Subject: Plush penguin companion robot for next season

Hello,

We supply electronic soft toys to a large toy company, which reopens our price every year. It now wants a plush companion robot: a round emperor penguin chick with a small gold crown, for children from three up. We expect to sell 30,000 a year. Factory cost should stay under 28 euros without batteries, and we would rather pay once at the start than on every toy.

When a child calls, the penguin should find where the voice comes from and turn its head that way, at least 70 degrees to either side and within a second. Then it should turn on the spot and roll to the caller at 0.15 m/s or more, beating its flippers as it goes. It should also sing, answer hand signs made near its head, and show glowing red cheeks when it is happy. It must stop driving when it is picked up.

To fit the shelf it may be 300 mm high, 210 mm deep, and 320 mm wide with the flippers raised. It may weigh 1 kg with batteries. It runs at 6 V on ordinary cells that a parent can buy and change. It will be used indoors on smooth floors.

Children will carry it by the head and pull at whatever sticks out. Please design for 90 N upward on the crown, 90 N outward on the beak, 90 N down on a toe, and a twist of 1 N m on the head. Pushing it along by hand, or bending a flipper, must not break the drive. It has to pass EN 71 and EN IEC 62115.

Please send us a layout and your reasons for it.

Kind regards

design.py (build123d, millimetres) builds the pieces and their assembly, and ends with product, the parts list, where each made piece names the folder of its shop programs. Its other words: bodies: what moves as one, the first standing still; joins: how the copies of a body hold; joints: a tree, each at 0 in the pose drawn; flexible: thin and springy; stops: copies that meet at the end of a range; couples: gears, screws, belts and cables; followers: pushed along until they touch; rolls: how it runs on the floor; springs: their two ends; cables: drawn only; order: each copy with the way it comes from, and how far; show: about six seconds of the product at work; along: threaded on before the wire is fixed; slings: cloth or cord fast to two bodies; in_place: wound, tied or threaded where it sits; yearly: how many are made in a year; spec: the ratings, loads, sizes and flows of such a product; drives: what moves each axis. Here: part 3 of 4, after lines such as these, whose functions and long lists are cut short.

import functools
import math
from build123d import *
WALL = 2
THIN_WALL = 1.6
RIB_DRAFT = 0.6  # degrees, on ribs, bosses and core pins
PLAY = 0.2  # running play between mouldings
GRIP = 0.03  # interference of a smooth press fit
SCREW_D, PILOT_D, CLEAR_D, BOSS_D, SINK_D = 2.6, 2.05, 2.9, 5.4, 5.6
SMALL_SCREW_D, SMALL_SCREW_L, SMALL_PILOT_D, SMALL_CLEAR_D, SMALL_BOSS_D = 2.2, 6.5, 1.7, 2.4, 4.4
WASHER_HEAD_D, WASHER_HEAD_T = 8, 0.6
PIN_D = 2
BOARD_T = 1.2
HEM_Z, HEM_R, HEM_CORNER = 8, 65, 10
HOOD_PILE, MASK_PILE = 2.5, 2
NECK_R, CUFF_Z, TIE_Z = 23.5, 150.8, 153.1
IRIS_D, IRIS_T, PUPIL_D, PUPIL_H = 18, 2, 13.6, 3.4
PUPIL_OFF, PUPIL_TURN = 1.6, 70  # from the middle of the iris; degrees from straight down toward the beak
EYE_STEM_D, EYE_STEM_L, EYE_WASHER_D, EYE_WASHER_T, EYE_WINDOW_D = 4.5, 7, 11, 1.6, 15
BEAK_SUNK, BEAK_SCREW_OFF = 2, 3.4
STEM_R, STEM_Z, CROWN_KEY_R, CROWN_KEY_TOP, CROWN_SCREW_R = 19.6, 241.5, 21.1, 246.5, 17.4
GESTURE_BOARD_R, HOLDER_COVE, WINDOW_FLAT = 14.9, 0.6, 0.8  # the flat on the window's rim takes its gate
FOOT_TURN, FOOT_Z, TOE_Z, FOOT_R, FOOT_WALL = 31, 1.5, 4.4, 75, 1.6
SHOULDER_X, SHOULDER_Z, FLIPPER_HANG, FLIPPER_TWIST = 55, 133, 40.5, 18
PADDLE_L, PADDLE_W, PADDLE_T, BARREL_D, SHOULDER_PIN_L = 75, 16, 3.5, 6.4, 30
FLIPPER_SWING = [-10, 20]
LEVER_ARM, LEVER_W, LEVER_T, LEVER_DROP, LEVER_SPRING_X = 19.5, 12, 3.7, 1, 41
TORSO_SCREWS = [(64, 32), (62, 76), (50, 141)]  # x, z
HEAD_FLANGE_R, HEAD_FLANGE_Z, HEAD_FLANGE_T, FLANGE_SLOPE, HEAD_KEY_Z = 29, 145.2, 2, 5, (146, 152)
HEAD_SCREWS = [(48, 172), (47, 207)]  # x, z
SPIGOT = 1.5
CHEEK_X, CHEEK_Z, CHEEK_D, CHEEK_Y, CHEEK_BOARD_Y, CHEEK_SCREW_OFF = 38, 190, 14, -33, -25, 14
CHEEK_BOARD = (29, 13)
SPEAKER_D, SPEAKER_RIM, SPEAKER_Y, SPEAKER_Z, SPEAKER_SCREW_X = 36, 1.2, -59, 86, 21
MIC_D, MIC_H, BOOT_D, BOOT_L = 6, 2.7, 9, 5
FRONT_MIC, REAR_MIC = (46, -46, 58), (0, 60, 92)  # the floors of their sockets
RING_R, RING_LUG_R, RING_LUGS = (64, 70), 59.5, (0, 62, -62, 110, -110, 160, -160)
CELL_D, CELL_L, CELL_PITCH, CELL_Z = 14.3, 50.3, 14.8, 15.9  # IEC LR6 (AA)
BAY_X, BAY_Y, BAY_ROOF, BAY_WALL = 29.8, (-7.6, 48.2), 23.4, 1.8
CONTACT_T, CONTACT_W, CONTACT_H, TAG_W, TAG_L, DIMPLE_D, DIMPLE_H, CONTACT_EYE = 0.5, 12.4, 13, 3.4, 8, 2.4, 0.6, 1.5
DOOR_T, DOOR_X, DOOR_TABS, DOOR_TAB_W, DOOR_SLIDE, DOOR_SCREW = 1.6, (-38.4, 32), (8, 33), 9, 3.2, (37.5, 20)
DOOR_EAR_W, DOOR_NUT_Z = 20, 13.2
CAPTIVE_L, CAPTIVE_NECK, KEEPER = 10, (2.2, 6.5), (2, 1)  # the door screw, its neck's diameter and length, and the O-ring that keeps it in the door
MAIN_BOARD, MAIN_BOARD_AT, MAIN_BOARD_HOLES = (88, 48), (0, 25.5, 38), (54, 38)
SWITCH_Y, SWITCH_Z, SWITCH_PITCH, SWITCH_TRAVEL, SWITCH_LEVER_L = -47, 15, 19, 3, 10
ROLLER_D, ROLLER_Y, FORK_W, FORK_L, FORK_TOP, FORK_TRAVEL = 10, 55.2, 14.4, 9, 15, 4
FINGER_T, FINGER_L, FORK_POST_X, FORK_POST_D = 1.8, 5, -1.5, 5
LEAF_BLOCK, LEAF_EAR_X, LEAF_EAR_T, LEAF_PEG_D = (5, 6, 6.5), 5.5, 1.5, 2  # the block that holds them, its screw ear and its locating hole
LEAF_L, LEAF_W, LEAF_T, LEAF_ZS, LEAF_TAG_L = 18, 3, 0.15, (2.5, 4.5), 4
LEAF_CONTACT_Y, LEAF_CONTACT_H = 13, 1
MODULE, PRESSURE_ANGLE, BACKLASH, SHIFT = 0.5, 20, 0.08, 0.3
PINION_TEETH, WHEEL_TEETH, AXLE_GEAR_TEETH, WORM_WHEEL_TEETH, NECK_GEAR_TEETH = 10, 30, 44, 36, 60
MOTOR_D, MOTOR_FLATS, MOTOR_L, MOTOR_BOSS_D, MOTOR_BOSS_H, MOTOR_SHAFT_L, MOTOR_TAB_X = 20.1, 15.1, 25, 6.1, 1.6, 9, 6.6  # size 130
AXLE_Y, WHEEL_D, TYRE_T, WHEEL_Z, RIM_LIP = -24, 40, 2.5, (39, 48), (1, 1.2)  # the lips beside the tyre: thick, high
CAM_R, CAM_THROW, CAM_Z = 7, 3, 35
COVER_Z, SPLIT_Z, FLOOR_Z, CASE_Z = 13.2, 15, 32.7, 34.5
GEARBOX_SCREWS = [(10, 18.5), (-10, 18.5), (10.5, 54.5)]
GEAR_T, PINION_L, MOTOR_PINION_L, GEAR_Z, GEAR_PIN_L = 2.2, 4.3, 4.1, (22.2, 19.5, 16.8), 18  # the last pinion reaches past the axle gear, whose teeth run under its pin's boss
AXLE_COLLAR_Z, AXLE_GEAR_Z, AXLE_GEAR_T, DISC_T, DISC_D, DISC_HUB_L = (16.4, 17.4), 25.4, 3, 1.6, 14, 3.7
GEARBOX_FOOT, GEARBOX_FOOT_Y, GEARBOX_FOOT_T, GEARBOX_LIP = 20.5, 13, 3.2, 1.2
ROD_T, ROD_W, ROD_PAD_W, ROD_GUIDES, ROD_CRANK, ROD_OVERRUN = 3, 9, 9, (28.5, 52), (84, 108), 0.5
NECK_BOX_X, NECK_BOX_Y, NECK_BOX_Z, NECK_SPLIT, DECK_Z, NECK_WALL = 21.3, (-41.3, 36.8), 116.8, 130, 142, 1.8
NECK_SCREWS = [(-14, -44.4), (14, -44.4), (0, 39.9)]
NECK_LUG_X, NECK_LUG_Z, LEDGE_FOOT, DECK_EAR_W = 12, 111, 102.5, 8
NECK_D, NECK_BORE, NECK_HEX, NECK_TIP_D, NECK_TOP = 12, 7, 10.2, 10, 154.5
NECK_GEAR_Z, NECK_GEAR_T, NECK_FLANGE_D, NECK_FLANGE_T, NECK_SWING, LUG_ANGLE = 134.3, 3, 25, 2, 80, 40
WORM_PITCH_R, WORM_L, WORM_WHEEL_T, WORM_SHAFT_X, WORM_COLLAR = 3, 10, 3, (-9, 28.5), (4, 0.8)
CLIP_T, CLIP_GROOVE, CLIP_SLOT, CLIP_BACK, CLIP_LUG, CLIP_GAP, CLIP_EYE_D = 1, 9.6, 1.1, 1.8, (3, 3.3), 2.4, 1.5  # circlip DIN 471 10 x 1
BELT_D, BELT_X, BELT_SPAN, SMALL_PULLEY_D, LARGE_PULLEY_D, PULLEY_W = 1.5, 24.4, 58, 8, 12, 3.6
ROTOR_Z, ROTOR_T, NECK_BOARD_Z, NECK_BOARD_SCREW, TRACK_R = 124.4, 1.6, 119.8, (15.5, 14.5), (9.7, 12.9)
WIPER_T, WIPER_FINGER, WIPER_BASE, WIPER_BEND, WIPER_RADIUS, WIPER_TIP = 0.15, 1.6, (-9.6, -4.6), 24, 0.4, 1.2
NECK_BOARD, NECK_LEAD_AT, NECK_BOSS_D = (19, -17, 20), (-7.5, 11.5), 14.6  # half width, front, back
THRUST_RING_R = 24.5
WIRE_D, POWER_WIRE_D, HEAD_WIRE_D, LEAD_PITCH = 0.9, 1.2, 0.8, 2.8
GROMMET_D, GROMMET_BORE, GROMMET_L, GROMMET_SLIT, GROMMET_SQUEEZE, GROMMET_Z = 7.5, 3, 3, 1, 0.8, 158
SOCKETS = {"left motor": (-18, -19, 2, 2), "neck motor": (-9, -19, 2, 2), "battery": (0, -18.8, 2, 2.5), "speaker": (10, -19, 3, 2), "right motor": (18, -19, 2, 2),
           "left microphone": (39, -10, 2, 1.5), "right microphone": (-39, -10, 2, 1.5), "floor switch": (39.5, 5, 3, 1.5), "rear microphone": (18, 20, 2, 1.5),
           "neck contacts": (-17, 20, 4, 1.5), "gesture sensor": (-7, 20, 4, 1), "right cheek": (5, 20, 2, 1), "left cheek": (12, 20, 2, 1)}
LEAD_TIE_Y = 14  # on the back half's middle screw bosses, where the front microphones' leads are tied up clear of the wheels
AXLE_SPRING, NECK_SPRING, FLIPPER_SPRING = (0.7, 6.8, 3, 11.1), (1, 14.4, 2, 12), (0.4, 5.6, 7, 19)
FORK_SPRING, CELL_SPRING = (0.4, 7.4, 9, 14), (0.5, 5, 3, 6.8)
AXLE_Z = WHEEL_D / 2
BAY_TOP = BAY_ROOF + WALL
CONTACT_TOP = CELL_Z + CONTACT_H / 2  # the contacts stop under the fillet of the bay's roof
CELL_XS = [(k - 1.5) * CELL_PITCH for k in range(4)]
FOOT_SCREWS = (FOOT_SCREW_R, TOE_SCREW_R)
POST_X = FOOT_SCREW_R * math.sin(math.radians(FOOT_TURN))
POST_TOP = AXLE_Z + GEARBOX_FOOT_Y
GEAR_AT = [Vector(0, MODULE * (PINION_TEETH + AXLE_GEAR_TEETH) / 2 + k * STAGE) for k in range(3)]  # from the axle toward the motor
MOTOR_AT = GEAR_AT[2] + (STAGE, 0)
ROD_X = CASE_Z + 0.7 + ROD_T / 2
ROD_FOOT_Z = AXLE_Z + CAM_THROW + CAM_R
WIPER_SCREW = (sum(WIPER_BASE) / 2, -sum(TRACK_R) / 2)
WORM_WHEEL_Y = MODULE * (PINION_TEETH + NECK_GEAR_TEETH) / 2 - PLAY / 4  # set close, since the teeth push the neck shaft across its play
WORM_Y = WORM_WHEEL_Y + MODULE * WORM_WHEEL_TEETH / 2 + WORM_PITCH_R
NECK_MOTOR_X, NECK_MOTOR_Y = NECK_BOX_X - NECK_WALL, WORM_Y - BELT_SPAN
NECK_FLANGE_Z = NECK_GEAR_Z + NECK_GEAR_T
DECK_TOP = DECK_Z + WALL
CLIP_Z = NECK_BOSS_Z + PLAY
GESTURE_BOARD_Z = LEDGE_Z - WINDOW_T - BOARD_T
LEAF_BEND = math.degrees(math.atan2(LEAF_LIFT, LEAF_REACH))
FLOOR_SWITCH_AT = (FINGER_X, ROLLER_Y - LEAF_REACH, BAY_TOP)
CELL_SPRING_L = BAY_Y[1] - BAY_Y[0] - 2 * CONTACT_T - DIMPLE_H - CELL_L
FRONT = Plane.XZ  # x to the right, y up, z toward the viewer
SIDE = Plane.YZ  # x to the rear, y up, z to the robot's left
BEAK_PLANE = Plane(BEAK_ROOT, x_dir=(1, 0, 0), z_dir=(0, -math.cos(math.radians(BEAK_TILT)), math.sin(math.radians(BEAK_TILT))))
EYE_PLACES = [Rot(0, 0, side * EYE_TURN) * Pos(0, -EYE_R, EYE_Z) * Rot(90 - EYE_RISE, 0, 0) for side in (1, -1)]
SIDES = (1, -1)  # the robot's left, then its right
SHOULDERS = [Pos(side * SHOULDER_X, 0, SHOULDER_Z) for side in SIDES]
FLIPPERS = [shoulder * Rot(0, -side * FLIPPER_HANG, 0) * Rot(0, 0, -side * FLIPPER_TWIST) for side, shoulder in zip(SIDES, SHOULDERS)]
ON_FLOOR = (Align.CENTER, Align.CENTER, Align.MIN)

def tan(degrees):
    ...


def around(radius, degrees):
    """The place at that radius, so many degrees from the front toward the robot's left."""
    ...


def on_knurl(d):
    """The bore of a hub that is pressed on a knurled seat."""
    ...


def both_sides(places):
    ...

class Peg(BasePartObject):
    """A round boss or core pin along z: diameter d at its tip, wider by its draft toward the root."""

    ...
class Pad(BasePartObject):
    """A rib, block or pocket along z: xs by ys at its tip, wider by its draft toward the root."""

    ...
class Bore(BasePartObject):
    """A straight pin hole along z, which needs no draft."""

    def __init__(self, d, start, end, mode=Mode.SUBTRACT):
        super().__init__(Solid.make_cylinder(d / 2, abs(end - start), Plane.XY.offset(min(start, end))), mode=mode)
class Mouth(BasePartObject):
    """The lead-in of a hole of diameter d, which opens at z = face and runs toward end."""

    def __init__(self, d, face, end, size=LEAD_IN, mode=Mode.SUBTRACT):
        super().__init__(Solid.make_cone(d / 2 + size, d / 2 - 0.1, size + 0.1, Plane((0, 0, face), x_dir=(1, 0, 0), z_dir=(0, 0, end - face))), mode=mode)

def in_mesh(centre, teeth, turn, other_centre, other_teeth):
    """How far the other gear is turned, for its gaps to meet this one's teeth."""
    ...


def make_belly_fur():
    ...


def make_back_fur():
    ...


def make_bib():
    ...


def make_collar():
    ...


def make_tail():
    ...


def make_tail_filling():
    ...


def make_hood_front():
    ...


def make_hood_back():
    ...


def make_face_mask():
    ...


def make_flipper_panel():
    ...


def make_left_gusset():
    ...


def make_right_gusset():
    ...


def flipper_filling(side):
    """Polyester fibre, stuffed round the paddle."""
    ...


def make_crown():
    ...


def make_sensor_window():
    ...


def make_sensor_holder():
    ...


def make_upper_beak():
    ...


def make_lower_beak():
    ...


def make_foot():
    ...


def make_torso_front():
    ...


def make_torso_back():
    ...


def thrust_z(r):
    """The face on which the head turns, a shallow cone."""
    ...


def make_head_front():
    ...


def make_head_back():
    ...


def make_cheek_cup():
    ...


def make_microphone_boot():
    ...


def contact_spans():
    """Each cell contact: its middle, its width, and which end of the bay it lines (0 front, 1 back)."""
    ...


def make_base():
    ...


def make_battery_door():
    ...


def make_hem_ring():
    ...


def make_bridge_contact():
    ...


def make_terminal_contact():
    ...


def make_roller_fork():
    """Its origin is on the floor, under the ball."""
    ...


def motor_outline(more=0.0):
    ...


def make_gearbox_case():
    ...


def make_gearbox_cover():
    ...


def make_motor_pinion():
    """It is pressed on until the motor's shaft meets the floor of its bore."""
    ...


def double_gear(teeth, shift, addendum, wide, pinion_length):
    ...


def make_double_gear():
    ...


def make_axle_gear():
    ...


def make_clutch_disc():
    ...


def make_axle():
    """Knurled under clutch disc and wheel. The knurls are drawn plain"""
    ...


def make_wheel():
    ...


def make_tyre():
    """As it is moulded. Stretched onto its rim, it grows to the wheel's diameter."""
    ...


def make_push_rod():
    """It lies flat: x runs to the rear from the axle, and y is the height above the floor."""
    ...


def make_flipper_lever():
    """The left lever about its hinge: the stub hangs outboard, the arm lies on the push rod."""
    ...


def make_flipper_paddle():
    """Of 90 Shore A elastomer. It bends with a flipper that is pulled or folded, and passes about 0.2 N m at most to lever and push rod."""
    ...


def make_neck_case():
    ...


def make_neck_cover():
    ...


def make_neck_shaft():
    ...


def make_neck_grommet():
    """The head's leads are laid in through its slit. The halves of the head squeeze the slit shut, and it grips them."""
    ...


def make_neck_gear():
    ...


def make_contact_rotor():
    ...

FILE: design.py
def wiper_leg():
    """The straight length of the wiper's fingers, which brings their heels down on the contact board."""
    middle, slope = WIPER_RADIUS + WIPER_T / 2, math.radians(WIPER_BEND)
    return (ROTOR_Z - NECK_BOARD_Z - BOARD_T - WIPER_T - 2 * middle * (1 - math.cos(slope))) / math.sin(slope)


def wiper_heel():
    """How far to the left of the neck's axis the wiper's heels touch the board."""
    slope = math.radians(WIPER_BEND)
    return WIPER_BASE[1] + (2 * WIPER_RADIUS + WIPER_T) * math.sin(slope) + wiper_leg() * math.cos(slope)


def make_wiper():
    """Its origin is on the neck's axis, in the face of the rotor."""
    middle, ys = WIPER_RADIUS + WIPER_T / 2, (-TRACK_R[1] - WIPER_FINGER / 2, -TRACK_R[0] + WIPER_FINGER / 2)
    with BuildPart() as wiper:
        with BuildSketch(FRONT.offset(-ys[1])):
            with BuildLine():
                base = Line((WIPER_BASE[0], -WIPER_T / 2), (WIPER_BASE[1], -WIPER_T / 2))
                knee = JernArc(base @ 1, base % 1, middle, -WIPER_BEND)
                leg = PolarLine(knee @ 1, wiper_leg(), direction=knee % 1)
                heel = JernArc(leg @ 1, leg % 1, middle, 2 * WIPER_BEND)
                PolarLine(heel @ 1, WIPER_TIP, direction=heel % 1)
            trace(line_width=WIPER_T)
        extrude(amount=ys[1] - ys[0], dir=FRONT.z_dir)
        Pad((WIPER_BASE[1] - 0.2, NECK_D), (ys[0] + WIPER_FINGER, ys[1] - WIPER_FINGER), 1, -NECK_D, draft=0, mode=Mode.SUBTRACT)  # two fingers
        with Locations(WIPER_SCREW):
            Bore(SMALL_CLEAR_D, -1, 1)
    return wiper.part

def make_worm_wheel():
    return double_gear(WORM_WHEEL_TEETH, 0, 1, WORM_WHEEL_T, NECK_FLANGE_Z + PLAY - NECK_SPLIT - WORM_WHEEL_T / 2)


def make_worm():
    """One right-handed start along z; the thread is thinned to clear the straight teeth of its wheel."""
    lead, tip, root = math.pi * MODULE, WORM_PITCH_R + 0.85 * MODULE, WORM_PITCH_R - 1.2 * MODULE
    half = lambda r: 360 / lead * (lead / 4 - BACKLASH / 2 - (r - WORM_PITCH_R) * tan(PRESSURE_ANGLE))  # degrees of the section that the thread fills at a radius
    at = lambda r, degrees: (r * math.cos(math.radians(degrees)), r * math.sin(math.radians(degrees)))
    radii = [root + (tip - root) * k / 6 for k in range(7)]
    with BuildSketch() as section:
        with BuildLine():
            for side in (1, -1):
                Spline([at(r, side * half(r)) for r in radii])
            ThreePointArc(at(tip, -half(tip)), at(tip, 0), at(tip, half(tip)))
            ThreePointArc(at(root, half(root)), at(root, 180), at(root, -half(root)))
        make_face()
    turns = int(WORM_L / lead)
    with BuildPart() as worm:
        turn = Solid.extrude_linear_with_rotation(section.face(), (0, 0, 0), (0, 0, lead), 360)
        with Locations([(0, 0, (k - turns / 2) * lead) for k in range(turns)]):
            add(turn)
        for way in (1, -1):  # thrust collars
            Peg(2 * root - 0.2, way * turns * lead / 2, way * WORM_L / 2, draft=0)
        Bore(on_knurl(PIN_D), -WORM_L, WORM_L)
        Mouth(on_knurl(PIN_D), WORM_L / 2, 0, 0.3)
    return worm.part


def make_worm_shaft():
    """Knurled under worm and pulley. The knurls are drawn plain"""
    with BuildPart() as shaft:
        Peg(PIN_D, *WORM_SHAFT_X, draft=0)
        chamfer(shaft.edges().filter_by(GeomType.CIRCLE), 0.2)
        Peg(WORM_COLLAR[0], WORM_L / 2, WORM_L / 2 + WORM_COLLAR[1], draft=0)  # the worm stops on it
    return shaft.part


def pulley(pitch_d):
    """It is pressed on until the shaft meets the floor of its bore."""
    floor, bore = WORM_SHAFT_X[1] - BELT_X, on_knurl(PIN_D)
    with BuildPart() as wheel:
        Peg(pitch_d + 2, -PULLEY_W / 2, PULLEY_W / 2, draft=0)
        with BuildSketch(Plane.XZ):  # groove for a round belt
            with Locations((pitch_d / 2 + 1 + 0.05, 0)):
                SlotCenterToCenter(2, BELT_D + 0.1)
        revolve(axis=Axis.Z, mode=Mode.SUBTRACT)
        if pitch_d > 2 * SMALL_PULLEY_D:
            Peg(pitch_d - 2 * WALL - BELT_D, PULLEY_W / 2, THIN_WALL - PULLEY_W / 2, mode=Mode.SUBTRACT)
        Peg(PIN_D + 3, 0 if pitch_d <= 2 * SMALL_PULLEY_D else THIN_WALL - PULLEY_W / 2, floor + 1.2)
        Bore(bore, -PULLEY_W, floor)
        Mouth(bore, -PULLEY_W / 2, floor, 0.3)
    return wheel.part


def make_motor_pulley():
    return pulley(SMALL_PULLEY_D)


def make_worm_pulley():
    return pulley(LARGE_PULLEY_D)


def make_thrust_ring():
    with BuildPart() as ring:
        with BuildSketch(Plane.XZ):
            Polygon((THRUST_RING_R, DECK_TOP), (HEAD_FLANGE_R, DECK_TOP), (HEAD_FLANGE_R, thrust_z(HEAD_FLANGE_R)), (THRUST_RING_R, thrust_z(THRUST_RING_R)), align=None)
        revolve(axis=Axis.Z)
    return ring.part


# ======== Coil springs, each a tube of its fitted length

SPRING_LENGTHS = {AXLE_SPRING: AXLE_GEAR_Z - AXLE_COLLAR_Z[1], NECK_SPRING: NECK_GEAR_Z - ROTOR_Z - ROTOR_T, FLIPPER_SPRING: DECK_Z - SHOULDER_Z + LEVER_DROP, FORK_SPRING: BAY_ROOF - FORK_TOP, CELL_SPRING: CELL_SPRING_L}


def coil(sizes):
    with BuildPart() as spring:
        Cylinder(sizes[1] / 2, SPRING_LENGTHS[sizes], align=ON_FLOOR)
        Bore(sizes[1] - 2 * sizes[0], 0, SPRING_LENGTHS[sizes])
    return spring.part


def make_axle_spring():
    return coil(AXLE_SPRING)


def make_neck_spring():
    return coil(NECK_SPRING)


def make_flipper_spring():
    return coil(FLIPPER_SPRING)


def make_fork_spring():
    return coil(FORK_SPRING)


def make_cell_spring():
    return coil(CELL_SPRING)


# ======== Bare circuit boards


def make_main_board():
    with BuildPart() as board:
        with BuildSketch():
            RectangleRounded(*MAIN_BOARD, 2)
            with GridLocations(*MAIN_BOARD_HOLES, 2, 2):
                Circle(CLEAR_D / 2, mode=Mode.SUBTRACT)
        extrude(amount=BOARD_T)
    return board.part


def make_gesture_board():
    with BuildPart() as board:
        Cylinder(GESTURE_BOARD_R, BOARD_T, align=ON_FLOOR)
        with Locations((0, 0.7 - GESTURE_BOARD_R)):  # notch for the holder's key
            Bore(2, 0, BOARD_T)
    return board.part


def make_cheek_board():
    """Its origin is under the LED."""
    with BuildPart() as board:
        with BuildSketch():
            with Locations((-CHEEK_SCREW_OFF / 2 + 3, 0)):
                RectangleRounded(*CHEEK_BOARD, 2)
            with Locations((-CHEEK_SCREW_OFF, 0)):
                Circle(CLEAR_D / 2, mode=Mode.SUBTRACT)
        extrude(amount=BOARD_T)
    return board.part


def make_neck_board():
    """Its origin is on the neck's axis."""
    half, front, back = NECK_BOARD
    with BuildPart() as board:
        with BuildSketch():
            with Locations((0, (front + back) / 2)):
                RectangleRounded(2 * half, back - front, 2)
            Circle(NECK_BOSS_D / 2 + 0.3, mode=Mode.SUBTRACT)
            with Locations((0, back)):  # clears the worm wheel's post
                SlotCenterToCenter(2 * (back - WORM_WHEEL_Y), PIN_D + 3.4, rotation=90, mode=Mode.SUBTRACT)
            with Locations(both_sides([NECK_BOARD_SCREW])):
                Circle(SMALL_CLEAR_D / 2, mode=Mode.SUBTRACT)
        extrude(amount=BOARD_T)
    return board.part


# ======== Bought parts


def make_pupil():
    """The black dome of a safety eye. The barbs on its stem are drawn plain"""
    with BuildPart() as pupil:
        with BuildSketch(Plane.XZ):
            with BuildLine():
                dome = EllipticalCenterArc((0, IRIS_T), PUPIL_D / 2, PUPIL_H, start_angle=0, arc_size=90)
                Polyline(dome @ 1, (0, IRIS_T), dome @ 0)
            make_face()
        revolve(axis=Axis.Z)
        with Locations((0, PUPIL_OFF)):
            Peg(EYE_STEM_D, IRIS_T, -EYE_STEM_L, draft=0)
    return pupil.part


def make_iris():
    with BuildPart() as iris:
        Cylinder(IRIS_D / 2, IRIS_T, align=ON_FLOOR)
        fillet(iris.edges().group_by(Axis.Z)[-1], IRIS_T / 2)
        Bore(EYE_STEM_D, 0, IRIS_T)
    return iris.part


def make_eye_washer():
    with BuildPart() as washer:
        Cylinder(EYE_WASHER_D / 2, EYE_WASHER_T, align=ON_FLOOR)
        Bore(EYE_STEM_D - GRIP, 0, EYE_WASHER_T)
    return washer.part


def make_motor():
    """Size 130: its front lies on z = 0."""
    cap = 5
    with BuildPart() as motor:
        extrude(motor_outline(), cap - MOTOR_L)
        fillet(motor.faces().sort_by(Axis.Z)[-1].edges(), 0.9)
        extrude(Pos(0, 0, cap - MOTOR_L) * motor_outline(-0.5), -cap)
        Peg(MOTOR_BOSS_D, -MOTOR_L - 1.5, MOTOR_BOSS_H, draft=0)
        Bore(PIN_D + 0.04, -2.6, MOTOR_BOSS_H)
        with Locations(both_sides([(MOTOR_TAB_X, 0)])):
            Pad((-0.2, 0.2), (-1, 1), -MOTOR_L, -MOTOR_L - 3, draft=0)
    return motor.part


def make_motor_shaft():
    """Its knurl is drawn plain"""
    with BuildPart() as shaft:
        Peg(PIN_D, -2.5, MOTOR_SHAFT_L, draft=0)
        chamfer(shaft.edges().group_by(Axis.Z)[-1], 0.2)
    return shaft.part


def make_belt():
    """From the motor's pulley at the origin to the worm's, along x."""
    small, large = SMALL_PULLEY_D / 2, LARGE_PULLEY_D / 2
    slope = math.asin((small - large) / BELT_SPAN)
    leaves, meets = (small * math.sin(slope), small * math.cos(slope)), (BELT_SPAN + large * math.sin(slope), large * math.cos(slope))
    with BuildPart() as belt:
        with BuildLine() as middle:
            Line(leaves, meets)
            ThreePointArc(meets, (BELT_SPAN + large, 0), (meets[0], -meets[1]))
            Line((meets[0], -meets[1]), (leaves[0], -leaves[1]))
            ThreePointArc((leaves[0], -leaves[1]), (-small, 0), leaves)
        with BuildSketch(Plane(origin=(*leaves, 0), z_dir=(math.cos(slope), -math.sin(slope), 0))):
            Circle(BELT_D / 2)
        sweep(path=middle.wire())
    return belt.part


def make_cell():
    """IEC LR6 (AA), its minus end on z = 0."""
    with BuildPart() as cell:
        Cylinder(CELL_D / 2, CELL_L - 1.2, align=ON_FLOOR)
        chamfer(cell.edges().filter_by(GeomType.CIRCLE), 0.4)
        Cylinder(2.55, CELL_L, align=ON_FLOOR)
    return cell.part


def make_speaker():
    """Its rim lies on z = 0, and it sounds toward +z."""
    rim = SPEAKER_D / 2
    with BuildPart() as speaker:
        with BuildSketch(Plane.XZ):
            Polygon((0, -0.8), (5.5, -2.2), (rim - 2.4, -0.6), (rim - 2.4, 0), (rim, 0), (rim, -SPEAKER_RIM), (rim - 2.7, -SPEAKER_RIM), (rim - 3.1, -3.5), (8, -3.5), (8, -5.5), (0, -5.5), align=None)
        revolve(axis=Axis.Z)
        with PolarLocations(11.3, 6):  # vents
            Bore(3, -3.5, -2.7)
        Pad((-3, 3), (-14, -8.5), -3.5, -4.1, draft=0)  # solder pads
    return speaker.part


def make_microphone():
    with BuildPart() as capsule:
        Cylinder(MIC_D / 2, MIC_H, align=ON_FLOOR)
        fillet(capsule.edges().group_by(Axis.Z)[-1], 0.25)
        with Locations(both_sides([(1.1, 0)])):  # solder pads
            Peg(1.3, 0, -0.2, draft=0)
    return capsule.part


def make_power_switch():
    """A panel slide switch: its ears lie on z = 0, and the lever points down."""
    with BuildPart() as switch:
        Pad((-SWITCH_PITCH / 2 - 2.2, SWITCH_PITCH / 2 + 2.2), (-3.5, 3.5), 0, 0.5, draft=0, corner=2)
        Pad((-6.5, 6.5), (-3.5, 3.5), 0, 7, draft=0)
        with GridLocations(4, 0, 3, 1):
            Pad((-0.2, 0.2), (-1, 1), 7, 11, draft=0)
        with Locations(both_sides([(SWITCH_PITCH / 2, 0)])):
            Bore(SMALL_CLEAR_D, 0, 1)
        Pad((-1.6 - SWITCH_TRAVEL / 2, 1.6 + SWITCH_TRAVEL / 2), (-1.6, 1.6), 0, 2, draft=0, mode=Mode.SUBTRACT)
    return switch.part


def make_switch_lever():
    with BuildPart() as lever:
        Pad((-1.5, 1.5), (-1.5, 1.5), 1.95, -SWITCH_LEVER_L, draft=0)
    return lever.part


def make_floor_switch():
    """The block of the leaf switch: its origin is under the roots of the leaves, which point to +y."""
    wide, long, high = LEAF_BLOCK
    with BuildPart() as block:
        Pad((-wide / 2, wide / 2), (-long, 0), 0, high, draft=0)
        Pad((0, LEAF_EAR_X + long / 2), (-long, 0), high - LEAF_EAR_T, high, draft=0, corner=2)
        with Locations((0, -long / 2)):
            Bore(LEAF_PEG_D, 0, WALL)
        with Locations((LEAF_EAR_X, -long / 2)):
            Bore(SMALL_CLEAR_D, 0, high)
    return block.part


def make_floor_switch_lever():
    """The lower leaf as the fork holds it up. It is drawn straight, and turns about its root"""
    with BuildPart() as leaf:
        with Locations(Location((0, 0, LEAF_ZS[0]), (LEAF_BEND, 0, 0))):
            Box(LEAF_W, LEAF_L, LEAF_T, align=(Align.CENTER, Align.MIN, Align.CENTER))
    return leaf.part


def make_floor_switch_terminals():
    """The upper leaf with its contact, lifted by the lower one, and both solder tags."""
    slope = math.degrees(math.atan2(LEAF_ZS[0] + LEAF_CONTACT_Y * tan(LEAF_BEND) + LEAF_CONTACT_H + LEAF_T - LEAF_ZS[1], LEAF_CONTACT_Y))
    with BuildPart() as leaf:
        with Locations(Location((0, 0, LEAF_ZS[1]), (slope, 0, 0))):
            Box(LEAF_W, LEAF_CONTACT_Y + 1.5, LEAF_T, align=(Align.CENTER, Align.MIN, Align.CENTER))
            with Locations((0, LEAF_CONTACT_Y)):
                Peg(1, 0, -LEAF_CONTACT_H, draft=20)
        with Locations([(0, -LEAF_BLOCK[1] - LEAF_TAG_L / 2, z) for z in LEAF_ZS]):
            Box(LEAF_W, LEAF_TAG_L, 2 * LEAF_T)
    return leaf.part


def make_roller():
    with BuildPart() as ball:
        Sphere(ROLLER_D / 2)
    return ball.part


def make_neck_clip():
    """Circlip DIN 471 10 x 1, as it sits in its groove."""
    inner, (wide, high) = CLIP_GROOVE / 2, CLIP_LUG
    across = (CLIP_GAP + wide) / 2
    with BuildPart() as clip:
        with BuildSketch() as flat:
            with Locations((0, 0.2 * CLIP_BACK)):
                Circle(inner + 0.8 * CLIP_BACK)
            with Locations(both_sides([(across, -0.6 * inner)])):
                Rectangle(wide, inner + high, align=(Align.CENTER, Align.MAX))
            Circle(inner + high, mode=Mode.INTERSECT)
            Circle(inner, mode=Mode.SUBTRACT)
            Rectangle(CLIP_GAP, inner + 2 * high, align=(Align.CENTER, Align.MAX), mode=Mode.SUBTRACT)
            fillet(flat.vertices(), 0.15 * CLIP_BACK)
            with Locations(both_sides([(across, -math.sqrt((inner + high - CLIP_EYE_D) ** 2 - across**2))])):  # for the pliers
                Circle(CLIP_EYE_D / 2, mode=Mode.SUBTRACT)
        extrude(amount=CLIP_T)
    return clip.part


def make_screw(d, length, washer=False):
    """A cross-recessed pan head tapping screw; its head bears on z = 0."""
    head, high = 1.88 * d, 0.83 * d
    with BuildPart() as screw:
        Cylinder(head / 2, high, align=ON_FLOOR)
        fillet(screw.edges().group_by(Axis.Z)[-1], 0.35 * d)
        if washer:
            Cylinder(WASHER_HEAD_D / 2, WASHER_HEAD_T, align=ON_FLOOR)
        Peg(d, 0, 0.8 * d - length, draft=0)
        Peg(0.2 * d, 0.8 * d - length, -length, draft=26.56)
        with PolarLocations(0, 2, angular_range=180):
            Pad((-0.5 * d, 0.5 * d), (-0.11 * d, 0.11 * d), high, high / 2, draft=0, mode=Mode.SUBTRACT)
    return screw.part


def make_door_screw():
    """A captive screw M3 with the head of ISO 7045."""
    neck_d, neck_l = CAPTIVE_NECK
    with BuildPart() as screw:
        Peg(3, -neck_l, -CAPTIVE_L, draft=0)
        chamfer(screw.edges().group_by(Axis.Z)[0], 0.35)
        Peg(neck_d, 0, -neck_l, draft=0)
        Cylinder(2.8, 2.4, align=ON_FLOOR)
        fillet(screw.edges().group_by(Axis.Z)[-1], 1.2)
        with PolarLocations(0, 2, angular_range=180):
            Pad((-1.5, 1.5), (-0.33, 0.33), 2.4, 1.1, draft=0, mode=Mode.SUBTRACT)
    return screw.part


def make_screw_keeper():
    """O-ring 2 x 1."""
    with BuildPart() as ring:
        Torus(sum(KEEPER) / 2, KEEPER[1] / 2)
    return ring.part


def make_door_nut():
    """ISO 4032 M3."""
    with BuildPart() as nut:
        with BuildSketch():
            RegularPolygon(5.5 / 2, 6, major_radius=False)
            Circle(1.5, mode=Mode.SUBTRACT)
        extrude(amount=2.4)
    return nut.part


def make_pin(length):
    """ISO 2338."""
    with BuildPart() as pin:
        Cylinder(PIN_D / 2, length, align=ON_FLOOR)
        chamfer(pin.edges().filter_by(GeomType.CIRCLE), 0.2)
    return pin.part


def make_cable_tie(inside):
    with BuildPart() as tie:
        Cylinder(inside + 1, 2.5)
        Pad((-2.5, 2.5), (inside + 0.2, inside + 3.6), -2.3, 2.3, draft=0, corner=0.6)
        Bore(2 * inside, -2.5, 2.5)
    return tie.part


# ======== Where the pieces stand

GEARBOXES = [Plane((0, AXLE_Y, AXLE_Z), x_dir=(0, side, 0), z_dir=(side, 0, 0)).location for side in SIDES]
FACING_FRONT, FACING_BACK, FACING_DOWN, HALF_ROUND = Rot(90, 0, 0), Rot(-90, 0, 0), Rot(180, 0, 0), Rot(0, 0, 180)
WHEEL_MOTORS = [box * Pos(MOTOR_AT.X, MOTOR_AT.Y, SPLIT_Z) * Rot(0, 0, 90) for box in GEARBOXES]
NECK_MOTOR = SIDE.location * Pos(NECK_MOTOR_Y, NECK_SPLIT, NECK_MOTOR_X)
WORM_AXIS = SIDE.location * Pos(WORM_Y, NECK_SPLIT)
BOOTS = [Pos(x, y + BOOT_L, z) * FACING_FRONT for x, y, z in both_sides([FRONT_MIC])] + [Pos(REAR_MIC) * Pos(0, -BOOT_L) * FACING_BACK]
MICROPHONES = [boot * Pos(0, 0, BOOT_L - 1.2 - MIC_H) for boot in BOOTS]
CHEEKS = [Pos(side * CHEEK_X, CHEEK_BOARD_Y, CHEEK_Z) * FACING_FRONT * Rot(0, 0, 90 - 90 * side) for side in SIDES]
CONTACTS = [Pos(x, BAY_Y[end], CELL_Z) * (FACING_FRONT if end else FACING_BACK) for x, wide, end in contact_spans()]
MINUS_ENDS = [Pos(x, BAY_Y[k % 2] + (-1) ** k * CONTACT_T, CELL_Z) * (FACING_FRONT if k % 2 else FACING_BACK) for k, x in enumerate(CELL_XS)]
SPEAKER_AT, SWITCH_AT = Pos(0, SPEAKER_Y, SPEAKER_Z) * FACING_FRONT, Pos(0, SWITCH_Y, SWITCH_Z)
FLOOR_SWITCH = Pos(FLOOR_SWITCH_AT)
LEAD_TIE_R = (SINK_D + 3 + WIRE_D) / 2 + LEAD_TIE_Y * tan(RIB_DRAFT)  # round a boss and the lead that lies on it
LEAD_TIES = [Pos(x, LEAD_TIE_Y, z + WIRE_D / 2) for x, z in both_sides([TORSO_SCREWS[1]])]
GEAR_TURNS = [in_mesh((0, 0), AXLE_GEAR_TEETH, 0, tuple(GEAR_AT[0]), PINION_TEETH)]
for here, there in zip(GEAR_AT, [*GEAR_AT[1:], MOTOR_AT]):
    GEAR_TURNS.append(in_mesh(tuple(here), WHEEL_TEETH, GEAR_TURNS[-1], tuple(there), PINION_TEETH))
WORM_WHEEL_TURN = in_mesh((0, 0), NECK_GEAR_TEETH, 0, (0, WORM_WHEEL_Y), PINION_TEETH)

if __name__ == "__main__":
    panel, foot, iris, pupil, eye_washer = make_flipper_panel(), make_foot(), make_iris(), make_pupil(), make_eye_washer()
    cheek_cup, cheek_board, boot, microphone, cell, cell_spring = make_cheek_cup(), make_cheek_board(), make_microphone_boot(), make_microphone(), make_cell(), make_cell_spring()
    bridge, terminal, lever, flipper_spring, push_rod = make_bridge_contact(), make_terminal_contact(), make_flipper_lever(), make_flipper_spring(), make_push_rod()
    case, cover, motor, motor_shaft, pinion, gear = make_gearbox_case(), make_gearbox_cover(), make_motor(), make_motor_shaft(), make_motor_pinion(), make_double_gear()
    axle, axle_gear, axle_spring, disc, wheel, tyre = make_axle(), make_axle_gear(), make_axle_spring(), make_clutch_disc(), make_wheel(), make_tyre()
    screw, shell_screw, washer_screw = make_screw(SCREW_D, 8), make_screw(SCREW_D, 10), make_screw(SCREW_D, 6, washer=True)
    small_screw, crown_screw = make_screw(SMALL_SCREW_D, SMALL_SCREW_L), make_screw(SMALL_SCREW_D, 8)
    gear_pin, shoulder_pin, paddle = make_pin(GEAR_PIN_L), make_pin(SHOULDER_PIN_L), make_flipper_paddle()
    lead_tie = make_cable_tie(LEAD_TIE_R)
    assembly = Compound(children=[
        Pos() * make_base(),  # Base-1
        Pos() * make_torso_front(),  # Torso front-1
        Pos() * make_torso_back(),  # Torso back-1
        Pos() * make_belly_fur(),  # Belly fur-1
        Pos() * make_back_fur(),  # Back fur-1
        Pos() * make_bib(),  # Bib-1
        Pos() * make_collar(),  # Collar-1
        Pos() * make_tail(),  # Tail-1
        Pos() * make_tail_filling(),  # Tail filling-1
        Pos() * make_hem_ring(),  # Hem ring-1
        *[Rot(0, 0, side * FOOT_TURN) * foot for side in SIDES],  # Foot
        *[flipper * half * panel for flipper in FLIPPERS for half in (Pos(), HALF_ROUND)],  # Flipper panel
        Pos() * make_left_gusset(),  # Left gusset-1
        Pos() * make_right_gusset(),  # Right gusset-1
        FLIPPERS[0] * flipper_filling(1),  # Left filling-1
        FLIPPERS[1] * flipper_filling(-1),  # Right filling-1
        *[shoulder * half * lever for shoulder, half in zip(SHOULDERS, (Pos(), HALF_ROUND))],  # Flipper lever
        *[shoulder * half * paddle for shoulder, half in zip(SHOULDERS, (Pos(), HALF_ROUND))],  # Flipper paddle
        *[shoulder * FACING_BACK * Pos(0, 0, -SHOULDER_PIN_L / 2) * shoulder_pin for shoulder in SHOULDERS],  # Shoulder pin
        *[Pos(side * LEVER_SPRING_X, 0, SHOULDER_Z - LEVER_DROP) * flipper_spring for side in SIDES],  # Flipper spring
        Pos() * make_head_front(),  # Head front-1
        Pos() * make_head_back(),  # Head back-1
        Pos() * make_hood_front(),  # Hood front-1
        Pos() * make_hood_back(),  # Hood back-1
        Pos() * make_face_mask(),  # Face mask-1
        Pos(0, 0, TIE_Z) * make_cable_tie(NECK_R + HOOD_PILE),  # Neck tie-1
        *[eye * iris for eye in EYE_PLACES],  # Iris
        *[eye * Rot(0, 0, -side * PUPIL_TURN) * Pos(0, -PUPIL_OFF) * pupil for side, eye in zip(SIDES, EYE_PLACES)],  # Pupil
        *[eye * Pos(0, 0, -HOOD_PILE - EYE_WASHER_T) * eye_washer for eye in EYE_PLACES],  # Eye washer
        BEAK_PLANE.location * make_upper_beak(),  # Upper beak-1
        BEAK_PLANE.location * make_lower_beak(),  # Lower beak-1
        Pos() * make_crown(),  # Crown-1
        Pos() * make_sensor_window(),  # Sensor window-1
        Pos() * make_sensor_holder(),  # Sensor holder-1
        Pos(0, 0, GESTURE_BOARD_Z) * make_gesture_board(),  # Gesture board-1
        *[cheek * cheek_cup for cheek in CHEEKS],  # Cheek cup
        *[cheek * Pos(0, 0, -BOARD_T) * cheek_board for cheek in CHEEKS],  # Cheek board
        *[box * case for box in GEARBOXES],  # Gearbox case
        *[box * cover for box in GEARBOXES],  # Gearbox cover
        *[place * motor for place in [*WHEEL_MOTORS, NECK_MOTOR]],  # Motor
        *[place * motor_shaft for place in [*WHEEL_MOTORS, NECK_MOTOR]],  # Motor shaft
        *[box * Pos(MOTOR_AT.X, MOTOR_AT.Y, GEAR_Z[2]) * Rot(0, 0, GEAR_TURNS[3]) * pinion for box in GEARBOXES],  # Motor pinion
        *[box * Pos(at.X, at.Y, z) * Rot(0, 0, turn) * gear for box in GEARBOXES for at, z, turn in zip(GEAR_AT, GEAR_Z, GEAR_TURNS)],  # Double gear
        *[box * Pos(at.X, at.Y, FLOOR_Z - 0.1 - GEAR_PIN_L) * gear_pin for box in GEARBOXES for at in GEAR_AT],  # Gear pin
        *[box * axle for box in GEARBOXES],  # Axle
        *[box * Pos(0, 0, AXLE_COLLAR_Z[1]) * axle_spring for box in GEARBOXES],  # Axle spring
        *[box * Pos(0, 0, AXLE_GEAR_Z) * axle_gear for box in GEARBOXES],  # Axle gear
        *[box * Pos(0, 0, AXLE_GEAR_Z + AXLE_GEAR_T) * disc for box in GEARBOXES],  # Clutch disc
        *[box * wheel for box in GEARBOXES],  # Wheel
        *[box * tyre for box in GEARBOXES],  # Tyre
        *[Pos(side * ROD_X, AXLE_Y) * SIDE.location * push_rod for side in SIDES],  # Push rod
        Pos() * make_neck_case(),  # Neck case-1
        Pos() * make_neck_cover(),  # Neck cover-1
        Pos() * make_neck_shaft(),  # Neck shaft-1
        Pos(0, 0, CLIP_Z) * make_neck_clip(),  # Neck clip-1
        Pos(0, 0, GROMMET_Z) * make_neck_grommet(),  # Neck grommet-1
        Pos(0, 0, NECK_GEAR_Z) * make_neck_gear(),  # Neck gear-1
        Pos(0, 0, ROTOR_Z + ROTOR_T) * make_neck_spring(),  # Neck spring-1
        Pos() * make_contact_rotor(),  # Contact rotor-1
        Pos(0, 0, ROTOR_Z) * make_wiper(),  # Wiper-1
        Pos(0, 0, NECK_BOARD_Z) * make_neck_board(),  # Neck board-1
        Pos(0, WORM_WHEEL_Y, NECK_SPLIT - WORM_WHEEL_T / 2) * Rot(0, 0, WORM_WHEEL_TURN) * make_worm_wheel(),  # Worm wheel-1
        Pos(0, WORM_WHEEL_Y, NECK_BOARD_Z + 1) * make_pin(20),  # Worm wheel pin-1
        WORM_AXIS * Rot(0, 0, WORM_WHEEL_TEETH * (WORM_WHEEL_TURN - 90)) * make_worm(),  # Worm-1
        WORM_AXIS * make_worm_shaft(),  # Worm shaft-1
        WORM_AXIS * Pos(0, 0, BELT_X) * make_worm_pulley(),  # Worm pulley-1
        NECK_MOTOR * Pos(0, 0, BELT_X - NECK_MOTOR_X) * make_motor_pulley(),  # Motor pulley-1
        NECK_MOTOR * Pos(0, 0, BELT_X - NECK_MOTOR_X) * make_belt(),  # Belt-1
        Pos() * make_thrust_ring(),  # Thrust ring-1
        Pos(0, ROLLER_Y) * make_roller_fork(),  # Roller fork-1
        Pos(0, ROLLER_Y, ROLLER_D / 2) * SIDE.location * make_roller(),  # Roller-1
        Pos(FORK_POST_X, ROLLER_Y, FORK_TOP) * make_fork_spring(),  # Fork spring-1
        FLOOR_SWITCH * make_floor_switch(),  # Floor switch-1
        FLOOR_SWITCH * make_floor_switch_terminals(),  # Floor switch terminals-1
        FLOOR_SWITCH * make_floor_switch_lever(),  # Floor switch lever-1
        SWITCH_AT * make_power_switch(),  # Power switch-1
        SWITCH_AT * Pos(SWITCH_TRAVEL / 2, 0) * make_switch_lever(),  # Switch lever-1
        Pos(MAIN_BOARD_AT) * make_main_board(),  # Main board-1
        SPEAKER_AT * make_speaker(),  # Speaker-1
        *[place * boot for place in BOOTS],  # Microphone boot
        *[place * microphone for place in MICROPHONES],  # Microphone
        *[place * Rot(0, -side * 90, 0) * FACING_FRONT * lead_tie for side, place in zip(SIDES, LEAD_TIES)],  # Lead tie
        *[place * bridge for place in CONTACTS[:3]],  # Bridge contact
        *[place * terminal for place in CONTACTS[3:]],  # Terminal contact
        *[place * cell_spring for place in MINUS_ENDS],  # Cell spring
        *[place * Pos(0, 0, CELL_SPRING_L) * cell for place in MINUS_ENDS],  # Cell
        Pos() * make_battery_door(),  # Battery door-1
        Pos(*DOOR_SCREW, HEM_Z - DOOR_T) * FACING_DOWN * make_door_screw(),  # Door screw-1
        Pos(*DOOR_SCREW, HEM_Z + KEEPER[1] / 2) * make_screw_keeper(),  # Screw keeper-1
        Pos(*DOOR_SCREW, DOOR_NUT_Z) * make_door_nut(),  # Door nut-1
        *[Pos(x, SPIGOT + WALL, z) * FACING_BACK * shell_screw for x, z in both_sides(TORSO_SCREWS)],  # Torso screw
        *[Pos(x, SPIGOT + WALL, z) * FACING_BACK * shell_screw for x, z in both_sides(HEAD_SCREWS)],  # Head screw
        *[box * Pos(x, y, CASE_Z) * screw for box in GEARBOXES for x, y in GEARBOX_SCREWS],  # Gearbox screw
        *[Pos(side * POST_X, AXLE_Y + way * GEARBOX_FOOT, POST_TOP + GEARBOX_FOOT_T) * shell_screw for side in SIDES for way in SIDES],  # Post screw
        *[Pos(MAIN_BOARD_AT) * Pos(0, 0, BOARD_T) * hole * screw for hole in GridLocations(*MAIN_BOARD_HOLES, 2, 2)],  # Board screw
        *[Pos(*around(RING_LUG_R, turn), HEM_Z - WALL) * FACING_DOWN * screw for turn in RING_LUGS],  # Hem screw
        *[Pos(*around(r, side * FOOT_TURN), HEM_Z - THIN_WALL) * FACING_DOWN * screw for side in SIDES for r in FOOT_SCREWS],  # Foot screw

        *[Pos(x, y, NECK_SPLIT - SPIGOT - WALL) * FACING_DOWN * screw for x, y in NECK_SCREWS],  # Neck screw
        *[Pos(side * NECK_LUG_X, NECK_BOX_Y[1] - NECK_WALL, NECK_LUG_Z) * FACING_FRONT * screw for side in SIDES],  # Lug screw
        *[BEAK_PLANE.location * Pos(0, side * BEAK_SCREW_OFF, -WALL) * FACING_DOWN * screw for side in SIDES],  # Beak screw
        *[cheek * Pos(-CHEEK_SCREW_OFF, 0, -BOARD_T) * FACING_DOWN * screw for cheek in CHEEKS],  # Cheek screw
        *[box * Pos(0, y, ROD_X + ROD_T / 2 + 0.1) * washer_screw for box in GEARBOXES for y in ROD_GUIDES],  # Guide screw
        *[SPEAKER_AT * Pos(side * SPEAKER_SCREW_X, 0, -SPEAKER_RIM) * FACING_DOWN * washer_screw for side in SIDES],  # Speaker screw
        Pos(FORK_POST_X, ROLLER_Y, BAY_TOP + FORK_TRAVEL) * washer_screw,  # Fork screw-1
        *[SWITCH_AT * Pos(side * SWITCH_PITCH / 2, 0, 0.5) * small_screw for side in SIDES],  # Switch screw
        *[Pos(x, y, NECK_BOARD_Z + BOARD_T) * small_screw for x, y in both_sides([NECK_BOARD_SCREW])],  # Neck board screw
        FLOOR_SWITCH * Pos(LEAF_EAR_X, -LEAF_BLOCK[1] / 2, LEAF_BLOCK[2]) * small_screw,  # Floor switch screw-1
        Pos(*WIPER_SCREW, ROTOR_Z - WIPER_T) * FACING_DOWN * small_screw,  # Wiper screw-1
        *[Pos(side * CROWN_SCREW_R, 0, STEM_Z - WALL) * FACING_DOWN * crown_screw for side in SIDES],  # Crown screw
    ])


# ======== The product

UP, DOWN, AHEAD, BEHIND, LEFT, RIGHT = [0, 0, 1], [0, 0, -1], [0, -1, 0], [0, 1, 0], [1, 0, 0], [-1, 0, 0]
GREY_FUR, WHITE_FUR, BLACK_FUR = "#a7aeb8 fabric", "#f1f2f4 fabric", "#16121a fabric"
SHELL, GEAR, BLACK = "#d9d7cf plastic", "white plastic", "black plastic"
MADE = {
    ("fabric", GREY_FUR): ["Belly fur", "Back fur", "Tail", "Flipper panel", "Left gusset", "Right gusset"],
    ("fabric", WHITE_FUR): ["Bib", "Collar", "Face mask"],
    ("fabric", BLACK_FUR): ["Hood front", "Hood back"],
    ("TPU", "#b8997a paint"): ["Crown"],
    ("ABS", BLACK): ["Upper beak", "Lower beak", "Foot", "Sensor holder", "Head front", "Head back"],
    ("ABS", "#8d949e plastic"): ["Base", "Battery door", "Hem ring", "Torso front", "Torso back"],
    ("ABS", SHELL): ["Gearbox case", "Gearbox cover", "Wheel"],
    ("PA6-GF30", SHELL): ["Neck case", "Neck cover"],
    ("PA6", GEAR): ["Worm"],
    ("ABS", GEAR): ["Cheek cup"],
    ("PC", BLACK): ["Sensor window"],
    ("PP", GEAR): ["Flipper lever"],
    ("TPE", "dark grey rubber"): ["Tyre", "Microphone boot", "Neck grommet", "Flipper paddle"],
    ("acetal (POM)", GEAR): ["Motor pinion", "Double gear", "Axle gear", "Clutch disc", "Push rod", "Neck shaft", "Neck gear", "Contact rotor", "Worm wheel", "Worm pulley", "Motor pulley", "Thrust ring", "Roller fork"],
    ("cold-heading steel C10C", "nickel"): ["Axle", "Worm shaft"],
    ("steel DC01", "nickel"): ["Bridge contact", "Terminal contact"],
    ("phosphor bronze", "phosphor bronze"): ["Wiper"],
    ("spring steel", "steel"): ["Axle spring", "Neck spring", "Flipper spring", "Fork spring"],
    ("spring steel", "nickel"): ["Cell spring"],
    ("FR4", "green plastic"): ["Main board", "Gesture board", "Cheek board", "Neck board"],
}
STANDARD = {
    "TAPPING 2.6x10": ["Torso screw", "Head screw", "Post screw"],
    "TAPPING 2.6x8": ["Gearbox screw", "Board screw", "Hem screw", "Foot screw", "Neck screw", "Lug screw", "Beak screw", "Cheek screw"],
    "TAPPING 2.2x6.5": ["Switch screw", "Wiper screw", "Neck board screw", "Floor switch screw"],
    "TAPPING 2.2x8": ["Crown screw"],
    "ISO4032 M3": ["Door nut"], "ORING 2x1": ["Screw keeper"], "CELL AA": ["Cell"],
    "ISO2338 2x18": ["Gear pin"], "ISO2338 2x20": ["Worm wheel pin"], "ISO2338 2x30": ["Shoulder pin"],
}
MOTOR, EYE = "small brushed DC motor 130, 6 V, 12500 rpm, knurled shaft", "safety eye 18 mm, blue iris"
SLIDE_SWITCH, LEAF_SWITCH = "panel slide switch SPDT, 19 mm centres, 3 A 30 V", "leaf switch, normally open, 18 mm leaves, 0.5 A 16 V"
WASHER_SCREW = {"bought": "washer head tapping screw 2.6 x 6", "material": "steel", "finish": "zinc steel", "grams": 0.6, "threads": [{"male": True, "d": SCREW_D, "pitch": -1.17, "from": [0, 0, 0], "to": [0, 0, -6]}]}
FILLING = {"bought": "polyester fibre filling", "material": "foam", "finish": WHITE_FUR, "grams": 2}


def copies(name, *numbers):
    return [f"{name}-{n}" for n in numbers or (1,)]


def put(names, way=UP, travel=30, **words):
    return {"put": [names] if isinstance(names, str) else names, "from": list(way), "travel": travel, **words}


def group(name, first, *steps):
    return {"group": name, "steps": [{"put": [first] if isinstance(first, str) else first}, *steps]}


def hinge(name, at, axis, on="frame", **words):
    return {"name": name, "type": "hinge", "on": on, "moves": name, "at": list(at), "axis": list(axis), **words}


def slide(name, at, axis, travel, **words):
    return {"name": name, "type": "slide", "on": "frame", "moves": name, "at": list(at), "axis": list(axis), "range": travel, **words}


def wheel_drive(n):
    """All that belongs to the left (1) or right (2) wheel, its gearbox and its flipper."""
    hand, side, box = ("left", "right")[n - 1], SIDES[n - 1], GEARBOXES[n - 1]
    own, gears, out, inward = lambda *names: [f"{name}-{n}" for name in names], copies("Double gear", 3 * n - 2, 3 * n - 1, 3 * n), [side, 0, 0], [-side, 0, 0]
    (case, rod, lever, wheel, axle), pins, panels = own("Gearbox case", "Push rod", "Flipper lever", "Wheel", "Axle"), copies("Gear pin", 3 * n - 2, 3 * n - 1, 3 * n), copies("Flipper panel", 2 * n - 1, 2 * n)
    train = [f"{hand} {name}" for name in ("wheel", "third gear", "second gear", "first gear", "rotor")]
    paddle, gusset = *own("Flipper paddle"), f"{hand.title()} gusset-1"
    meshing, filling, spring_foot = [*own("Axle gear"), *gears, *own("Motor pinion")], f"{hand.title()} filling-1", [side * LEVER_SPRING_X, 0, SHOULDER_Z - LEVER_DROP]
    return {
        "bodies": {train[0]: own("Axle", "Axle spring", "Axle gear", "Clutch disc", "Wheel", "Tyre"), **{name: [gear] for name, gear in zip(train[1:], gears)}, train[4]: own("Motor shaft", "Motor pinion"),
                   f"{hand} rod": [rod], f"{hand} flipper": [lever, paddle, filling, *panels]},
        "joins": [[*own("Clutch disc"), axle, "press"], [wheel, axle, "press"], [*own("Tyre"), wheel, "press"], [*own("Motor pinion", "Motor shaft"), "press"],
                  [paddle, lever, "overmould"], [*panels, "sew"], *[[gusset, cloth, "sew"] for cloth in (*panels, "Belly fur-1", "Back fur-1")]],
        "slings": [[gusset, "frame", f"{hand} flipper"]],
        "joints": [*[hinge(name, (box * Pos(at.X, at.Y, AXLE_GEAR_Z)).position, LEFT) for name, at in zip(train, [Vector(), *GEAR_AT, MOTOR_AT])],
                   slide(f"{hand} rod", (side * ROD_X, AXLE_Y, ROD_FOOT_Z), UP, [-2 * CAM_THROW - ROD_OVERRUN, ROD_OVERRUN]), hinge(f"{hand} flipper", SHOULDERS[n - 1].position, (0, -side, 0), range=FLIPPER_SWING)],
        "couples": [{"follows": train[k + 1], "drive": train[k], "ratio": -(WHEEL_TEETH if k else AXLE_GEAR_TEETH) / PINION_TEETH, "between": [meshing[k + 1], meshing[k]]} for k in range(4)],
        "followers": [{"joint": f"{hand} rod", "between": [rod, wheel], "toward": -1}, {"joint": f"{hand} flipper", "between": [lever, rod], "toward": 1}],
        "springs": [{"copy": f"Flipper spring-{n}", "from": [f"{hand} flipper", spring_foot], "to": ["frame", [*spring_foot[:2], DECK_Z]]}],
        "drives": [{"joint": train[0], "by": own("Motor", "Motor shaft"), "rated": 0.05, "peak": 0.1, "speed": 505}],  # the clutch slips at the peak
        "order": [group(f"{hand} axle", axle, put(own("Axle spring"), out, 35), put(own("Axle gear"), out, 30), put(own("Clutch disc"), out, 25)),
                  group(f"{hand} motor", own("Motor", "Motor shaft"), put(own("Motor pinion"), out, 12)),
                  group(f"{hand} tyred wheel", wheel, put(own("Tyre"), out, 12)),
                  # the cover lies cup down, and all else is stacked on it from above
                  group(f"{hand} gearbox", *own("Gearbox cover"), put(f"@{hand} motor", out, 35), put(pins, out, 25), *[put(gear, out, 20) for gear in gears[::-1]], put(f"@{hand} axle", out, 25), put(case, out, 40),
                        put(copies("Gearbox screw", 3 * n - 2, 3 * n - 1, 3 * n), out, 12), put(rod, out, 15), put(copies("Guide screw", 2 * n - 1, 2 * n), out, 10), put(f"@{hand} tyred wheel", out, 15)),
                  group(f"{hand} lever", lever, put(paddle, -Plane(FLIPPERS[n - 1]).z_dir, 15), put(own("Shoulder pin"), AHEAD, 35))],
    }


def leads(colours, terminals, way, socket=None, across=LEFT, d=WIRE_D, in_head=0, first_pin=0):
    """Wires side by side, each from its terminal along the way to its pin in a socket. A list in the way has a point for each wire; the first in_head points turn with the head."""
    wires = []
    for k, (colour, terminal) in enumerate(zip(colours, terminals)):
        off = k - (len(colours) - 1) / 2
        points = [Vector(p) for p in terminal] + [Vector(p[k]) if isinstance(p, list) else Vector(p) + Vector(across) * off * (d + 0.1) for p in way]
        if socket:
            x, y, pins, pitch = SOCKETS[socket]
            points += [Vector(MAIN_BOARD_AT) + (x + (first_pin + k - (pins - 1) / 2) * pitch, y, BOARD_T + up) for up in (11, 3)]
        heading = lambda i: (points[min(i + 1, len(points) - 1)] - points[i]).normalized() if i < 2 else (points[i] - points[i - 1]).normalized()
        turning = lambda i: (points[i + 1] - points[i]).normalized() + (points[i] - points[i - 1]).normalized()
        headings = [heading(0) if i < 2 else (points[-1] - points[-2] if i > len(points) - 3 else turning(i)).normalized() for i in range(len(points))]
        wires.append({"d": d, "finish": f"{colour} plastic", "through": [["neck" if i < in_head else "frame", list(p), list(h)] for i, (p, h) in enumerate(zip(points, headings))]})
    return wires


def tags(place, spots, leave):
    """Where each wire is soldered on a part, and a little way out from there."""
    return [[(place * Pos(spot)).position, (place * Pos(spot) * Pos(leave)).position] for spot in spots]


def row(middle, count, z=0.0):
    return [(middle[0] + (k - (count - 1) / 2) * LEAD_PITCH, middle[1], z) for k in range(count)]


def through_neck(seats, x, y):
    """Down through grommet and neck shaft, seven wires round an eighth, and on to hang in a loop that takes up the turning."""
    bundle = [around(1.16 * HEAD_WIRE_D, (k - 1.5) * 360 / 7) for k in range(7)] + [(0, 0)]
    return [*[[(*bundle[seat], z) for seat in seats] for z in (GROMMET_Z + 5, NECK_SPLIT, NECK_LUG_Z)], (4 * x, 14 + 4 * y, 78), (5 * x, 38 + 3 * y, 64)]


def through_tie(side, tie):
    """From a front microphone up over the wheel, under its tie, and on in a loop that keeps the slack behind."""
    held = [(tie * Pos(0, y, LEAD_TIE_R - WIRE_D / 2)).position for y in (-4, 0, 4)]
    return [(side * 48, -26, 64), (side * 55, -8, 82), *held, (side * 54, 34, 82), (side * 42, 38, 72), (side * 39, 26, 62)]


SIDE_DRIVES = [wheel_drive(1), wheel_drive(2)]
of_both = lambda word: [item for drive in SIDE_DRIVES for item in drive[word]]
MOTOR_TAGS = [(side * MOTOR_TAB_X, 0, -MOTOR_L - 2.3) for side in SIDES]
TAG_Z, POLES, FOUR = CONTACT_TOP + TAG_L - 1, ("red", "black"), ("red", "yellow", "green", "black")
BEAK_WAY, EYE_WAYS = list(BEAK_PLANE.z_dir), [list(Plane(eye).z_dir) for eye in EYE_PLACES]

product = {
    "name": "Roomie P plush penguin robot",
    "yearly": 30000,
    "pieces": {
        **{name: {"folder": name.lower().replace(" ", "_"), "material": material, "finish": finish, **({"flexible": True} if name == "Wiper" else {})} for (material, finish), names in MADE.items() for name in names},
        **{name: {"bought": size} for size, names in STANDARD.items() for name in names},
        "Guide screw": WASHER_SCREW, "Speaker screw": WASHER_SCREW, "Fork screw": WASHER_SCREW, "Left filling": FILLING, "Right filling": FILLING, "Tail filling": {**FILLING, "grams": 0.5},
        "Motor": {"bought": MOTOR, "material": "steel", "finish": "zinc steel", "grams": 16.6},
        "Motor shaft": {"bought": MOTOR, "material": "steel", "finish": "steel", "grams": 0.27},
        "Belt": {"bought": "rubber drive belt, 1.5 round, 44 across", "material": "rubber NBR", "finish": "black rubber", "grams": 0.3},
        "Speaker": {"bought": "toy loudspeaker 36 mm, film cone, 8 ohm, 0.5 W", "material": "steel", "finish": "zinc steel", "grams": 9},
        "Microphone": {"bought": "electret microphone 6027, omnidirectional, 2 V", "material": "aluminium", "finish": "aluminium", "grams": 0.25},
        "Power switch": {"bought": SLIDE_SWITCH, "material": "steel", "finish": "zinc steel", "grams": 2},
        "Switch lever": {"bought": SLIDE_SWITCH, "material": "PA6", "finish": BLACK, "grams": 0.1},
        "Floor switch": {"bought": LEAF_SWITCH, "material": "pbt", "finish": BLACK, "grams": 0.35},
        "Floor switch terminals": {"bought": LEAF_SWITCH, "material": "phosphor bronze", "finish": "silver-plated", "grams": 0.13},
        "Floor switch lever": {"bought": LEAF_SWITCH, "material": "phosphor bronze", "finish": "silver-plated", "grams": 0.07},
        "Roller": {"bought": "nylon ball 10 mm", "material": "PA6", "finish": GEAR, "grams": 0.6},
        "Neck clip": {"bought": "shaft circlip DIN 471 10 x 1, groove 9.6 x 1.1", "material": "spring steel", "finish": "blackened spring steel", "grams": 0.43, "flexible": True},
        "Iris": {"bought": EYE, "material": "acrylic", "finish": "#1448d8 plastic", "grams": 0.5},
        "Pupil": {"bought": EYE, "material": "acrylic", "finish": BLACK, "grams": 0.7},
        "Eye washer": {"bought": "lock washer for a safety eye, 11 mm", "material": "PA6", "finish": GEAR, "grams": 0.15},
        "Door screw": {"bought": "captive pan head screw M3 x 10", "material": "steel", "finish": "zinc steel", "grams": 0.7, "threads": [{"male": True, "d": 3, "pitch": 0.5, "from": [0, 0, -CAPTIVE_NECK[1]], "to": [0, 0, -CAPTIVE_L]}]},
        "Neck tie": {"bought": "cable tie 2.5 x 200, nylon, 80 N", "material": "PA6", "finish": BLACK, "grams": 0.5, "flexible": True},
        "Lead tie": {"bought": "cable tie 2.5 x 100, nylon, 80 N", "material": "PA6", "finish": BLACK, "grams": 0.2, "flexible": True},
    },
    "bodies": {
        "frame": ["Base-1"],
        "neck": [*[f"{name}-1" for name in ("Head front", "Head back", "Hood front", "Hood back", "Face mask", "Neck tie", "Upper beak", "Lower beak", "Crown", "Sensor window", "Sensor holder", "Gesture board",
                                            "Neck shaft", "Neck clip", "Neck grommet", "Neck gear", "Neck spring", "Contact rotor", "Wiper", "Wiper screw")],
                 *[copy for name in ("Iris", "Pupil", "Eye washer", "Cheek cup", "Cheek board", "Beak screw", "Cheek screw", "Crown screw") for copy in copies(name, 1, 2)], *copies("Head screw", 1, 2, 3, 4)],
        "worm wheel": ["Worm wheel-1"], "worm": ["Worm-1", "Worm shaft-1", "Worm pulley-1"], "neck rotor": ["Motor shaft-3", "Motor pulley-1"],
        **SIDE_DRIVES[0]["bodies"], **SIDE_DRIVES[1]["bodies"],
        "fork": ["Roller fork-1", "Fork screw-1"], "roller": ["Roller-1"], "floor switch": ["Floor switch lever-1"], "power": ["Switch lever-1"],
    },
    "joins": [
        *of_both("joins"),
        ["Belly fur-1", "Back fur-1", "sew"], ["Bib-1", "Belly fur-1", "sew"], ["Collar-1", "Back fur-1", "sew"], ["Bib-1", "Collar-1", "sew"], ["Tail-1", "Back fur-1", "sew"],
        ["Hood front-1", "Hood back-1", "sew"], ["Face mask-1", "Hood front-1", "sew"], ["Neck tie-1", "Hood back-1", "tie"], *[[tie, "Torso back-1", "tie"] for tie in copies("Lead tie", 1, 2)],
        *[join for n in (1, 2) for join in ([f"Eye washer-{n}", f"Pupil-{n}", "press"], [f"Eye washer-{n}", "Hood front-1", "glue"])],
        ["Worm-1", "Worm shaft-1", "press"], ["Worm pulley-1", "Worm shaft-1", "press"], ["Motor pulley-1", "Motor shaft-3", "press"],
        ["Speaker-1", "Torso front-1", "glue"], ["Neck clip-1", "Neck shaft-1", "snap"], ["Roller-1", "Roller fork-1", "snap"], ["Neck grommet-1", "Head front-1", "clamp"], ["Door nut-1", "Base-1", "glue"],
        *[[contact, "Base-1", "glue"] for contact in [*copies("Bridge contact", 1, 2, 3), *copies("Terminal contact", 1, 2)]],
        *[[f"Microphone boot-{n}", shell, "press"] for n, shell in ((1, "Torso front-1"), (2, "Torso front-1"), (3, "Torso back-1"))],
        *[[f"Microphone-{n}", f"Microphone boot-{n}", "press"] for n in (1, 2, 3)],
        *[[f"Cell spring-{n}", contact, "solder"] for n, contact in enumerate(("Bridge contact-1", "Bridge contact-3", "Bridge contact-2", "Terminal contact-2"), 1)],
    ],
